**Ring display tray: product brief**

**Who and why**
- Independent jewellers and collectors keep rings on counters, on dressers and in drawers.
- They want each ring upright, stone up, and easy to take out and put back with one hand.

**What it must do**
- Hold at least 50 rings of 22 mm outside diameter.
- Take adult rings: 18 to 26 mm outside, bands 2 to 8 mm wide, 5 g on average and 10 g at most.
- Keep every ring standing while the tray is carried and tilted to 45°.
- Stack five high when full. The bottom tray bears 20 N, and rings up to 26 mm tall overall clear the tray above.
- Take a 10 N thumb press at either end of the ring area, where staff grip it.

**Size and mass**
- At most 250 x 170 x 35 mm.
- At most 170 g empty, because staff carry a full stack in one hand.

**Look and surroundings**
- Soft, matt and black wherever it shows, with no bare core material in sight. A join may show at the rear.
- Must not scratch a glass counter.
- Dry indoor use. No product standard applies.

**Volume and cost**
- 30,000 a year.
- Factory cost aim: under 9 US dollars.

**Who makes it**
- A maker of covered jewellery boxes and trays.
- Covering and gluing are hand work, so every covered piece costs time.
- There is no budget for moulds.

# The design

**1. What the rings ask for**

A ring is held by its band, and bands run from 2 to 8 mm wide, so the holder has to adapt. I use soft padded rolls lying side by side. The band goes into the closed line between two of them, and the foam is the spring.

Fifty rings of 22 mm need seven slots of eight: six slots of eight hold 48, and seven slots of seven hold 49. Eight rings in a row need 176 mm of open slot.

The load cases are small:
- rings on the rolls: about 3 N for 63 rings of 5 g, since rings of 20 mm can stand nine to a slot
- stack on the rim: 20 N
- thumb at the ends: 10 N

**2. Slots along the tray, not across it**

Slots across the tray would also fit. At the 170 mm limit, 14 mm of walls and liners and 30 mm of end strips leave 126 mm, or five rings a slot. Fifty rings then need ten slots and eleven rolls. Slots along the tray need eight rolls. Each roll is wrapped by hand, so the cost aim decides for the long way.

**3. Separate rolls, not one slit block**

One foam block with slits and a single cloth would save pieces. But the cloth would have to be tucked and glued at the bottom of seven narrow, closed slits. I wrap each core on the open bench instead, where both folds can be reached and pressed.

**4. Sizing the rolls**

- Eight rolls share 131 mm, a pitch of 16.4 mm. With 0.5 mm velvet on both flanks, 15.4 mm is left for foam.
- The free core is 16.3 mm wide, so the pack squeezes it by 5.7%. That keeps the slots shut, and a 2 mm band is gripped.
- An 8 mm band pushes 4 mm into each roll and takes the foam to 11.4 mm, 30% under its free width.
- The core is 14 mm high, with a crown that rises 2 mm and R3 shoulders. The covers meet about 4.4 mm below the crowns, and the funnel above leads the band in.
- The covered crown stands 15 mm above the backer, which is as deep as a band can sink.

Soft PU foam of 35 kg/m³ pushes back with about 4 kPa. Over some 250 mm² of band and dragged cloth that is 1 N a side. With an assumed friction of 0.6 the hold is 2 x 1 x 0.6 = 1.2 N, against 0.1 N for a 10 g ring. This is an estimate to be tested.

Foam that is glued fast at its foot tends to push a wide band up. Each roll is therefore glued only along a band about 9 mm wide in the middle of its foot, which leaves 3.7 mm free on each side, just short of the 4 mm that an 8 mm band needs at the very bottom.

**5. Height, from the ring up**

The underside sheet, velvet and base take 3 mm, and the card backer 0.5 mm. A 26 mm ring pushed right down reaches 29.5 mm. I put the rim at 31 mm, which leaves 1.5 mm under the next tray. The crowns lie 12.5 mm below the rim.

**6. A rim that carries a stack**

Without moulds, the shell is built from flat stock. Walls of 2 mm greyboard would be light, but the rim edges need about R1 so that the velvet does not wear through, and R1 on both sides leaves no flat. Plywood of 4 mm keeps a 2 mm flat, and the underside sheet of the tray above covers 1.5 mm of it. The bearing area is about 1,000 mm², so 20 N gives 0.02 MPa.

The plywood is poplar, at 0.45 g/cm³. Walls of MDF, at 0.75 g/cm³, would weigh 24 g more and bring the tray to about 180 g before glue. MDF of 3 mm would save about 15 g of that, but would leave only 0.5 mm of rim under the sheet above.

The corners are plain butt joints. The squeezed pack pushes each long wall with about 4 kPa x 189 x 9.1 mm = 7 N, centred 6.6 mm above the floor. On a foot 223 mm long and 2 mm wide, that tips the joint with 0.3 MPa at its edge, even without help from the corners. The MDF base splits across its thickness at roughly 0.5 MPa, and the corner joints and the wound cloth share the load. Grooves would add machining for nothing.

**7. Hiding every raw edge**

- One velvet band covers the outside, the rim, the inside and the edge of the underside. It is mitred at the corners, because lapped cloth would make lumps on the rim.
- The base edges and the long walls' ends stand 0.5 mm back, so that no sawn edge shows through.
- Covered greyboard liners, 2 mm thick, start 3 mm below the rim. They hide all but the top 3 mm of the band's inner corner cuts and give the pack a smooth face.
- A covered strip, 15 mm wide, crosses the roll ends at each short wall. It reaches 4 mm over the rolls and presses them down by 0.5 mm.
- A firm EVA block, 10 mm thick, carries each strip. A 10 N thumb on 10 x 30 mm sinks it by 10 / 300 / 2 MPa x 15.5 mm = 0.26 mm, taking 2 MPa for the foam.
- Looking along a slot at a low angle, one sees a little of that block under the strip. The EVA is therefore black, with black velvet on the side that faces the rolls. The two layers of 0.5 mm would take up all the play at the ends of a 190 mm pack, so the rolls and the backer are 189 mm long.
- Black nonwoven covers the turned edges underneath and is soft on glass.

The length adds up as 181 mm of slot, 30 of strips, 4 of liners and 10 of covered walls: 225 mm. The width is 131 + 4 + 10 = 145 mm.

**8. Making the pieces**

- **Base:** sawn MDF, 2 mm.
- **Walls:** one 27.5 x 4 mm poplar plywood strip with eased edges, sawn to two lengths.
- **Frame cover:** polyester velvet, cut by laser, which seals the edges that show. The blank has to lie flat, so the corners get notches and small ears.
- **Liners, end strips, backer, underside sheet, end blocks:** plain rectangles from steel-rule dies, which are cheap and need no mould.
- **Roll cores:** contour-cut foam profile, sawn to 189 mm, with one section all along.
- **Other covers:** die-cut velvet rectangles with straight folds and 5 mm turn-ins, all cut with the pile one way.

Nothing is bought as a finished part. Board, cloth, foam and glue come as stock, the EVA sheet with black velvet already glued to one side.

**9. Assembly**

1. Glue the short walls, then the long walls, on the base in a squaring jig.
2. Wind the velvet band round, lap it 13.5 mm at the rear, and fold it over the rim and under the base.
3. Glue on the underside sheet.
4. Wrap the liners. Glue in the long ones, then the short ones between them, then the end blocks, velvet towards the rolls.
5. Wrap the eight cores, squeeze them side by side in a jig and glue on the backer.
6. Put glue on the base, squeeze the pack and press it in.
7. Wrap the end strips and glue them on the blocks, over the roll ends.

**10. Check against the brief**

- **50 rings of 22 mm:** met. Seven slots of 181 mm take eight each, 56 in all.
- **Ring range and hold at 45°:** to be tested, first with 8 mm bands. Two of them opposite each other in neighbouring slots squeeze the roll between to 7.4 mm, less than half its free width.
- **Out and in with one hand:** to be tested, first with 18 mm rings. Pushed right down, they stand only 3 mm above the crowns. If fingers can't grip them there, the rolls and end strips must be lower.
- **Stack load of 20 N:** met, at 0.02 MPa on the rim, where poplar bears over 1 MPa even across the grain. Only friction stops a tray from sliding, so carrying a full stack stays open until it is tried; if trays slip, the underside sheet needs a cloth with more grip.
- **26 mm rings under a stacked tray:** to be tested. A ring pushed right down clears by 1.5 mm, but it must sink at least 13.5 mm, and an 8 mm band may stop short of that. If it does, the rolls need longer turn-ins, so that the glue band can be narrower.
- **10 N thumb:** met over the block, with 0.26 mm of sink. To be tested on the strip's free edge.
- **Size:** met, at 225 x 145.6 x 31 mm against 250 x 170 x 35 mm. The rear lap adds the 0.6 mm.
- **170 g:** to be tested; I aim at 168 g. MDF 48, plywood 35, card 22, velvet 33, foam 16 and nonwoven 2 make about 156 g before glue. Some 0.19 m² of glued faces, at an assumed 60 g/m² of dry glue, add 11 g and make 167 g, to be weighed on a sample. The plywood may cost more than MDF.
- **Black, soft, no bare core:** met. Velvet faces the end blocks where one sees them along a slot, the pile closes the mitres at the corners, and the lap shows as a small step at the rear.
- **Glass counter:** met; only nonwoven touches it.
- **Dry indoor use:** met; damp would swell the MDF, plywood and card.
- **No moulds:** met.
- **9 dollars:** not costed. Eight rolls instead of eleven, one wall section, butt joints and rectangular blanks serve it. Fifteen hand-covered pieces a tray are the main risk, and the maker must time and price them before release.
- **30,000 a year:** not shown. It means covering 450,000 pieces by hand, and the same timing must show how many workers that takes.

design.py (build123d, millimetres) builds the pieces and their assembly, and ends with product, the parts list, where each made piece names the folder of its shop programs. Its other words: bodies: what moves as one, the first standing still; joins: how the copies of a body hold; order: each copy with the way it comes from, and how far; in_place: wound, tied or threaded where it sits; carries: the load of its use; yearly: how many are made in a year; spec: the ratings, loads, sizes and flows of such a product.

FILE: design.py
"""Ring display tray: a velvet-wrapped shell of plywood on an MDF base, with eight padded rolls that grip rings between them."""
from build123d import *


LENGTH, WIDTH, HEIGHT = 225, 145, 31
VELVET = 0.5
SEAM = 0.1  # between heat-sealed edges of velvet that meet; the pile closes it
TURN_IN = 5  # of a cover, behind its board or under its roll

# Shell: sawn plywood strips, butt-glued on an MDF base, in a band of velvet
WALL = 4
EDGE_R = 1
BASE = 2
SETBACK = 0.5  # of the base's edges and the long walls' ends, so that no sawn edge stands proud
TURN_UNDER = 15  # of the frame cover under the base
LAP, LAP_STEP = 15, VELVET + 0.05  # its end is glued over its start on the rear wall, and takes up the cloth's stretch
EAR = 0.9  # each flap runs on over half of the round corner; the two close the tip in a seam, not a tuck
UNDERSIDE, UNDERSIDE_INSET = 0.5, 2
SHELL_Z = UNDERSIDE + VELVET
SHELL_L, SHELL_W, SHELL_H = LENGTH - 2 * VELVET, WIDTH - 2 * VELVET, HEIGHT - VELVET - SHELL_Z
BASE_L, BASE_W = SHELL_L - 2 * SETBACK, SHELL_W - 2 * SETBACK
FLOOR_Z, WALL_H = SHELL_Z + BASE, SHELL_H - BASE
RIM = WALL + 2 * VELVET
CORNER_R = EDGE_R + VELVET
FACE_H = SHELL_H - 2 * EDGE_R  # between the rounded edges

# Liners and end strips: greyboard in a sleeve of velvet
BOARD = 1
BOARD_INSET = 0.75  # from the edge of the sleeve
CARD_PLAY = 1  # a board is shorter than its place; the velvet beyond its ends crushes to fit
COVERED = BOARD + 2 * VELVET
LINER_DROP = 3  # under the rim
LINER_H = HEIGHT - LINER_DROP - FLOOR_Z
LONG_LINER_L = LENGTH - 2 * RIM
ROOM_L, ROOM_W = LONG_LINER_L - 2 * COVERED, WIDTH - 2 * RIM - 2 * COVERED
STRIP_W, STRIP_DROP = 15, 11  # under the rim, low enough to press the roll ends down
STRIP_Z = HEIGHT - STRIP_DROP - VELVET - BOARD  # the bare back of its board
BLOCK_W = 10  # of the block that carries it, without the velvet on its face

# Roll pack: the rolls touch, and each slot takes finger rings with bands 2 to 8 wide
ROLLS = 8
PITCH = ROOM_W / ROLLS
ROLL_Y = [(i - (ROLLS - 1) / 2) * PITCH for i in range(ROLLS)]
CORE_W, CORE_H = 16.3, 14  # of the free foam, which is drawn into the velvet that it presses
PACKED_W = PITCH - 2 * VELVET  # of the foam in the pack, which so keeps the slots shut
CROWN_RISE, SHOULDER_R = 2, 3
FOOT_R = 1
BACKER = 0.5
PACK_L = ROOM_L - 2 * (BLOCK_W + VELVET) - CARD_PLAY  # the ends lie under the end strips
CORE_Z = FLOOR_Z + BACKER + VELVET


def panel(length, width, thickness):
    with BuildPart() as flat:
        with BuildSketch():
            Rectangle(length, width)
        extrude(amount=thickness)
    return flat.part


def make_base():
    return panel(BASE_L, BASE_W, BASE)


def wall(length):
    """A length of strip with eased edges, on its outer face."""
    with BuildPart() as board:
        add(panel(length, WALL_H, WALL))
        fillet(board.edges().filter_by(Axis.X), EDGE_R)
    return board.part


def make_long_wall():
    return wall(BASE_L)


def make_short_wall():
    return wall(SHELL_W - 2 * WALL)


def band_line():
    """The middle of the velvet round a wall, from under the base to the floor inside; 0 is the tray's outer face."""
    outer, inner, low, high = -VELVET / 2, VELVET / 2 - RIM, SHELL_Z - VELVET / 2, HEIGHT - VELVET / 2
    return FilletPolyline((-TURN_UNDER, low), (outer, low), (outer, high), (inner, high), (inner, FLOOR_Z), radius=EDGE_R + VELVET / 2)


def girth_line():
    """The middle of the velvet round the shell, from the rear left corner and round it again into the lap."""
    x, y = (LENGTH - VELVET) / 2, (WIDTH - VELVET) / 2
    return FilletPolyline((CORNER_R - LENGTH / 2, y), (x, y), (x, -y), (-x, -y), (-x, y + LAP_STEP), (LAP - LENGTH / 2, y + LAP_STEP),
                          radius=EDGE_R + VELVET / 2)


def band_side(length):
    """The frame cover along one wall, mitred at both ends right out over the corner tips."""
    with BuildPart() as side:
        with BuildSketch(Plane.YZ):
            with BuildLine():
                band_line()
            trace(line_width=VELVET)
        extrude(amount=length / 2 - CORNER_R + EAR, both=True)
        with BuildSketch(Plane.YZ):  # the outer face belongs to the girth
            with Locations((0, SHELL_Z + SHELL_H / 2)):
                Rectangle(RIM, FACE_H)
        extrude(amount=length / 2, both=True, mode=Mode.SUBTRACT)
        with BuildSketch():
            Trapezoid(length - SEAM, TURN_UNDER + 1, 45, align=(Align.CENTER, Align.MIN), rotation=180)
        extrude(amount=HEIGHT, mode=Mode.INTERSECT)
    return side.part


def make_frame_cover():
    """One band round the walls, folded over the rim, down the inside and under the base."""
    with BuildPart() as cover:
        with BuildSketch(Plane.XY.offset(SHELL_Z + EDGE_R)):
            with BuildLine():
                girth_line()
            trace(line_width=VELVET)
        extrude(amount=FACE_H)
        with PolarLocations(WIDTH / 2, 2, start_angle=90):
            add(band_side(LENGTH), rotation=(0, 0, -90))
        with PolarLocations(LENGTH / 2, 2):
            add(band_side(WIDTH), rotation=(0, 0, -90))
    return cover.part


def make_underside_sheet():
    return panel(LENGTH - 2 * UNDERSIDE_INSET, WIDTH - 2 * UNDERSIDE_INSET, UNDERSIDE)


def make_backer():
    return panel(PACK_L, ROOM_W - CARD_PLAY, BACKER)


def make_long_liner():
    return panel(LONG_LINER_L - CARD_PLAY, LINER_H - 2 * BOARD_INSET, BOARD)


def make_short_liner():
    return panel(ROOM_W - CARD_PLAY, LINER_H - 2 * BOARD_INSET, BOARD)


def make_end_strip():
    return panel(ROOM_W - CARD_PLAY, STRIP_W - 2 * BOARD_INSET, BOARD)


def make_end_block():
    """Firm foam that stands on the base and carries an end strip; the strip's outer turn-in beds into it."""
    return panel(ROOM_W - CARD_PLAY, STRIP_Z - FLOOR_Z, BLOCK_W)


def make_end_block_facing():
    """The velvet on the block's sheet, towards the rolls; drawn with its top crushed under the strip's inner turn-in."""
    return panel(ROOM_W - CARD_PLAY, STRIP_Z - VELVET - FLOOR_Z, VELVET)


def wrapped(filling, length):
    """Velvet folded round a section that lies on z = 0; the turn-ins lie underneath."""
    outside = offset(filling, VELVET)
    with BuildPart() as cloth:
        with BuildSketch(Plane.YZ):
            add(outside)
            add(filling, mode=Mode.SUBTRACT)
            Rectangle(outside.bounding_box().size.X - 2 * TURN_IN, 2 * VELVET, mode=Mode.SUBTRACT)
        extrude(amount=length / 2, both=True)
    return cloth.part


def sleeve(length, width):
    with BuildSketch() as board:
        with Locations((0, BOARD / 2)):
            SlotOverall(width - 2 * VELVET, BOARD)
    return wrapped(board.sketch, length)


def make_long_liner_cover():
    return sleeve(LONG_LINER_L, LINER_H)


def make_short_liner_cover():
    return sleeve(ROOM_W, LINER_H)


def make_end_strip_cover():
    return sleeve(ROOM_W, STRIP_W)


def roll_section(width):
    """The foam of one roll: upright flanks, and a crown whose shoulders lead a ring into the slot."""
    half, flank = width / 2, CORE_H - CROWN_RISE
    with BuildSketch() as section:
        with BuildLine():
            Polyline((-half, flank), (-half, 0), (half, 0), (half, flank))
            ThreePointArc((half, flank), (0, CORE_H), (-half, flank))
        make_face()
        fillet(section.vertices().group_by(Axis.Y)[-1], SHOULDER_R)
        fillet(section.vertices().group_by(Axis.Y)[0], FOOT_R)
    return section.sketch


def make_roll_core():
    with BuildPart() as core:
        with BuildSketch(Plane.YZ):
            add(roll_section(CORE_W))
        extrude(amount=PACK_L / 2, both=True)
    return core.part


def make_roll_cover():
    """Each roll has its own cover. A band of glue along the middle holds the edges of both turn-ins and the foam
    between them to the backer, and leaves the flanks free to give way down to their feet."""
    return wrapped(roll_section(PACKED_W), PACK_L)


if __name__ == "__main__":
    sides = [Rot(0, 0, 0), Rot(0, 0, 180)]  # rear, front
    ends = [Rot(0, 0, 90), Rot(0, 0, -90)]  # left, right
    upright = Rot(90, 0, 0)
    long_liners = [side * Pos(0, ROOM_W / 2 + COVERED - VELVET, FLOOR_Z + LINER_H / 2) * upright for side in sides]
    short_liners = [end * Pos(0, ROOM_L / 2 + COVERED - VELVET, FLOOR_Z + LINER_H / 2) * upright for end in ends]
    end_strips = [end * Pos(0, (ROOM_L - STRIP_W) / 2, STRIP_Z) for end in ends]
    rolls = [Pos(0, y, CORE_Z) for y in ROLL_Y]
    assembly = Compound(children=[
        Pos(0, 0, SHELL_Z) * make_base(),  # Base-1
        *[side * Pos(0, SHELL_W / 2, FLOOR_Z + WALL_H / 2) * upright * make_long_wall() for side in sides],  # Long wall
        *[end * Pos(0, SHELL_L / 2, FLOOR_Z + WALL_H / 2) * upright * make_short_wall() for end in ends],  # Short wall
        Pos(0, 0, 0) * make_frame_cover(),  # Frame cover-1
        Pos(0, 0, 0) * make_underside_sheet(),  # Underside sheet-1
        *[place * make_long_liner() for place in long_liners],  # Long liner
        *[place * make_long_liner_cover() for place in long_liners],  # Long liner cover
        *[place * make_short_liner() for place in short_liners],  # Short liner
        *[place * make_short_liner_cover() for place in short_liners],  # Short liner cover
        Pos(0, 0, FLOOR_Z) * make_backer(),  # Backer-1
        *[place * make_roll_core() for place in rolls],  # Roll core
        *[place * make_roll_cover() for place in rolls],  # Roll cover
        *[end * Pos(0, ROOM_L / 2, (FLOOR_Z + STRIP_Z) / 2) * upright * make_end_block() for end in ends],  # End block
        *[end * Pos(0, ROOM_L / 2 - BLOCK_W, (FLOOR_Z + STRIP_Z - VELVET) / 2) * upright * make_end_block_facing() for end in ends],  # End block facing
        *[place * make_end_strip() for place in end_strips],  # End strip
        *[place * make_end_strip_cover() for place in end_strips],  # End strip cover
    ])

PAIR, EACH_ROLL, UP, DOWN = (1, 2), range(1, ROLLS + 1), [0, 0, 1], [0, 0, -1]
COVERED_BOARDS = ["Long liner", "Short liner", "End strip"]


def piece(name, material, finish):
    return {name: {"folder": name.lower().replace(" ", "_"), "material": material, "finish": finish}}


def covered(name, filling, cover, way):
    """Steps that wrap a board or a core in its cover on the bench, and then put both in place."""
    steps = [{"put": [filling]}, {"put": [cover], "in_place": "wound"}]  # folded once round it and glued
    return [{"group": name, "steps": steps}, {"put": [f"@{name}"], "from": way, "travel": HEIGHT}]


def covered_board(name, n):
    return covered(f"{name} {n}", f"{name}-{n}", f"{name} cover-{n}", UP)


product = {
    "name": "Ring display tray",
    "yearly": 30000,
    "pieces": {  # "black velvet" is polyester pile cloth, and card of 1 mm is greyboard
        **piece("Base", "MDF", "MDF"),
        **piece("Long wall", "plywood", "plywood"),  # poplar
        **piece("Short wall", "plywood", "plywood"),
        **piece("Frame cover", "fabric", "black velvet"),
        **piece("Underside sheet", "fabric", "black fabric"),  # nonwoven
        **piece("Long liner", "card", "grey card"),
        **piece("Long liner cover", "fabric", "black velvet"),
        **piece("Short liner", "card", "grey card"),
        **piece("Short liner cover", "fabric", "black velvet"),
        **piece("Backer", "card", "grey card"),
        **piece("Roll core", "foam", "grey foam"),  # PU foam of 35 kg/m3
        **piece("Roll cover", "fabric", "black velvet"),
        **piece("End block", "foam", "black foam"),  # firm EVA foam of 100 kg/m3
        **piece("End block facing", "fabric", "black velvet"),  # comes glued to the EVA sheet
        **piece("End strip", "card", "grey card"),
        **piece("End strip cover", "fabric", "black velvet"),
    },
    "bodies": {"tray": ["Base-1"]},
    "joins": [[a, b, "glue"] for a, b in [
        *[(f"{kind} wall-{n}", other) for kind in ("Long", "Short") for n in PAIR for other in ("Base-1", "Frame cover-1")],
        *[(f"Long wall-{n}", f"Short wall-{m}") for n in PAIR for m in PAIR],
        ("Frame cover-1", "Base-1"),
        ("Underside sheet-1", "Frame cover-1"),  # drawn flat; its middle is pressed up and glued to the base too
        *[(f"{name} cover-{n}", f"{name}-{n}") for name in COVERED_BOARDS for n in PAIR],
        *[(f"{liner} liner cover-{n}", "Frame cover-1") for liner in ("Long", "Short") for n in PAIR],
        *[(f"Roll cover-{n}", other) for n in EACH_ROLL for other in (f"Roll core-{n}", "Backer-1")],
        ("Backer-1", "Base-1"),
        *[(f"End block-{n}", other) for n in PAIR for other in ("Base-1", f"Short liner cover-{n}", f"End strip-{n}", f"End strip cover-{n}")],
        *[(f"End block facing-{n}", f"End block-{n}") for n in PAIR],
    ]],
    "order": [
        {"put": ["Base-1"]},
        {"put": ["Short wall-1", "Short wall-2"], "from": UP, "travel": 10},
        {"put": ["Long wall-1", "Long wall-2"], "from": UP, "travel": HEIGHT},
        {"put": ["Frame cover-1"], "in_place": "wound"},  # wound round the walls, then its flaps are folded in
        {"put": ["Underside sheet-1"], "from": DOWN, "travel": 10},
        *[step for liner in ("Long liner", "Short liner") for n in PAIR for step in covered_board(liner, n)],
        *[step for n, inner in zip(PAIR, ([1, 0, 0], [-1, 0, 0])) for step in [  # a block and its velvet are cut from one sheet
            {"group": f"End block {n}", "steps": [
                {"put": [f"End block-{n}"]}, {"put": [f"End block facing-{n}"], "from": inner, "travel": 10}]},
            {"put": [f"@End block {n}"], "from": UP, "travel": HEIGHT}]],
        {"group": "roll pack", "steps": [  # the rolls are squeezed side by side in a jig, and the backer goes on last
            *[step for n in EACH_ROLL for step in covered(f"Roll {n}", f"Roll core-{n}", f"Roll cover-{n}", [0, 1, 0])],
            {"put": ["Backer-1"], "from": DOWN, "travel": 10}]},
        {"put": ["@roll pack"], "from": UP, "travel": HEIGHT},
        *[step for n in PAIR for step in covered_board("End strip", n)],
    ],
    "carries": [{"on": [f"Roll cover-{n}" for n in EACH_ROLL], "newtons": 3},  # 63 rings
                {"on": ["Frame cover-1"], "newtons": 20},  # a stack of full trays
                {"on": ["End strip cover-1"], "newtons": 10}],  # a thumb
    "spec": {"size": [LENGTH, WIDTH, HEIGHT], "grams": 168},
}
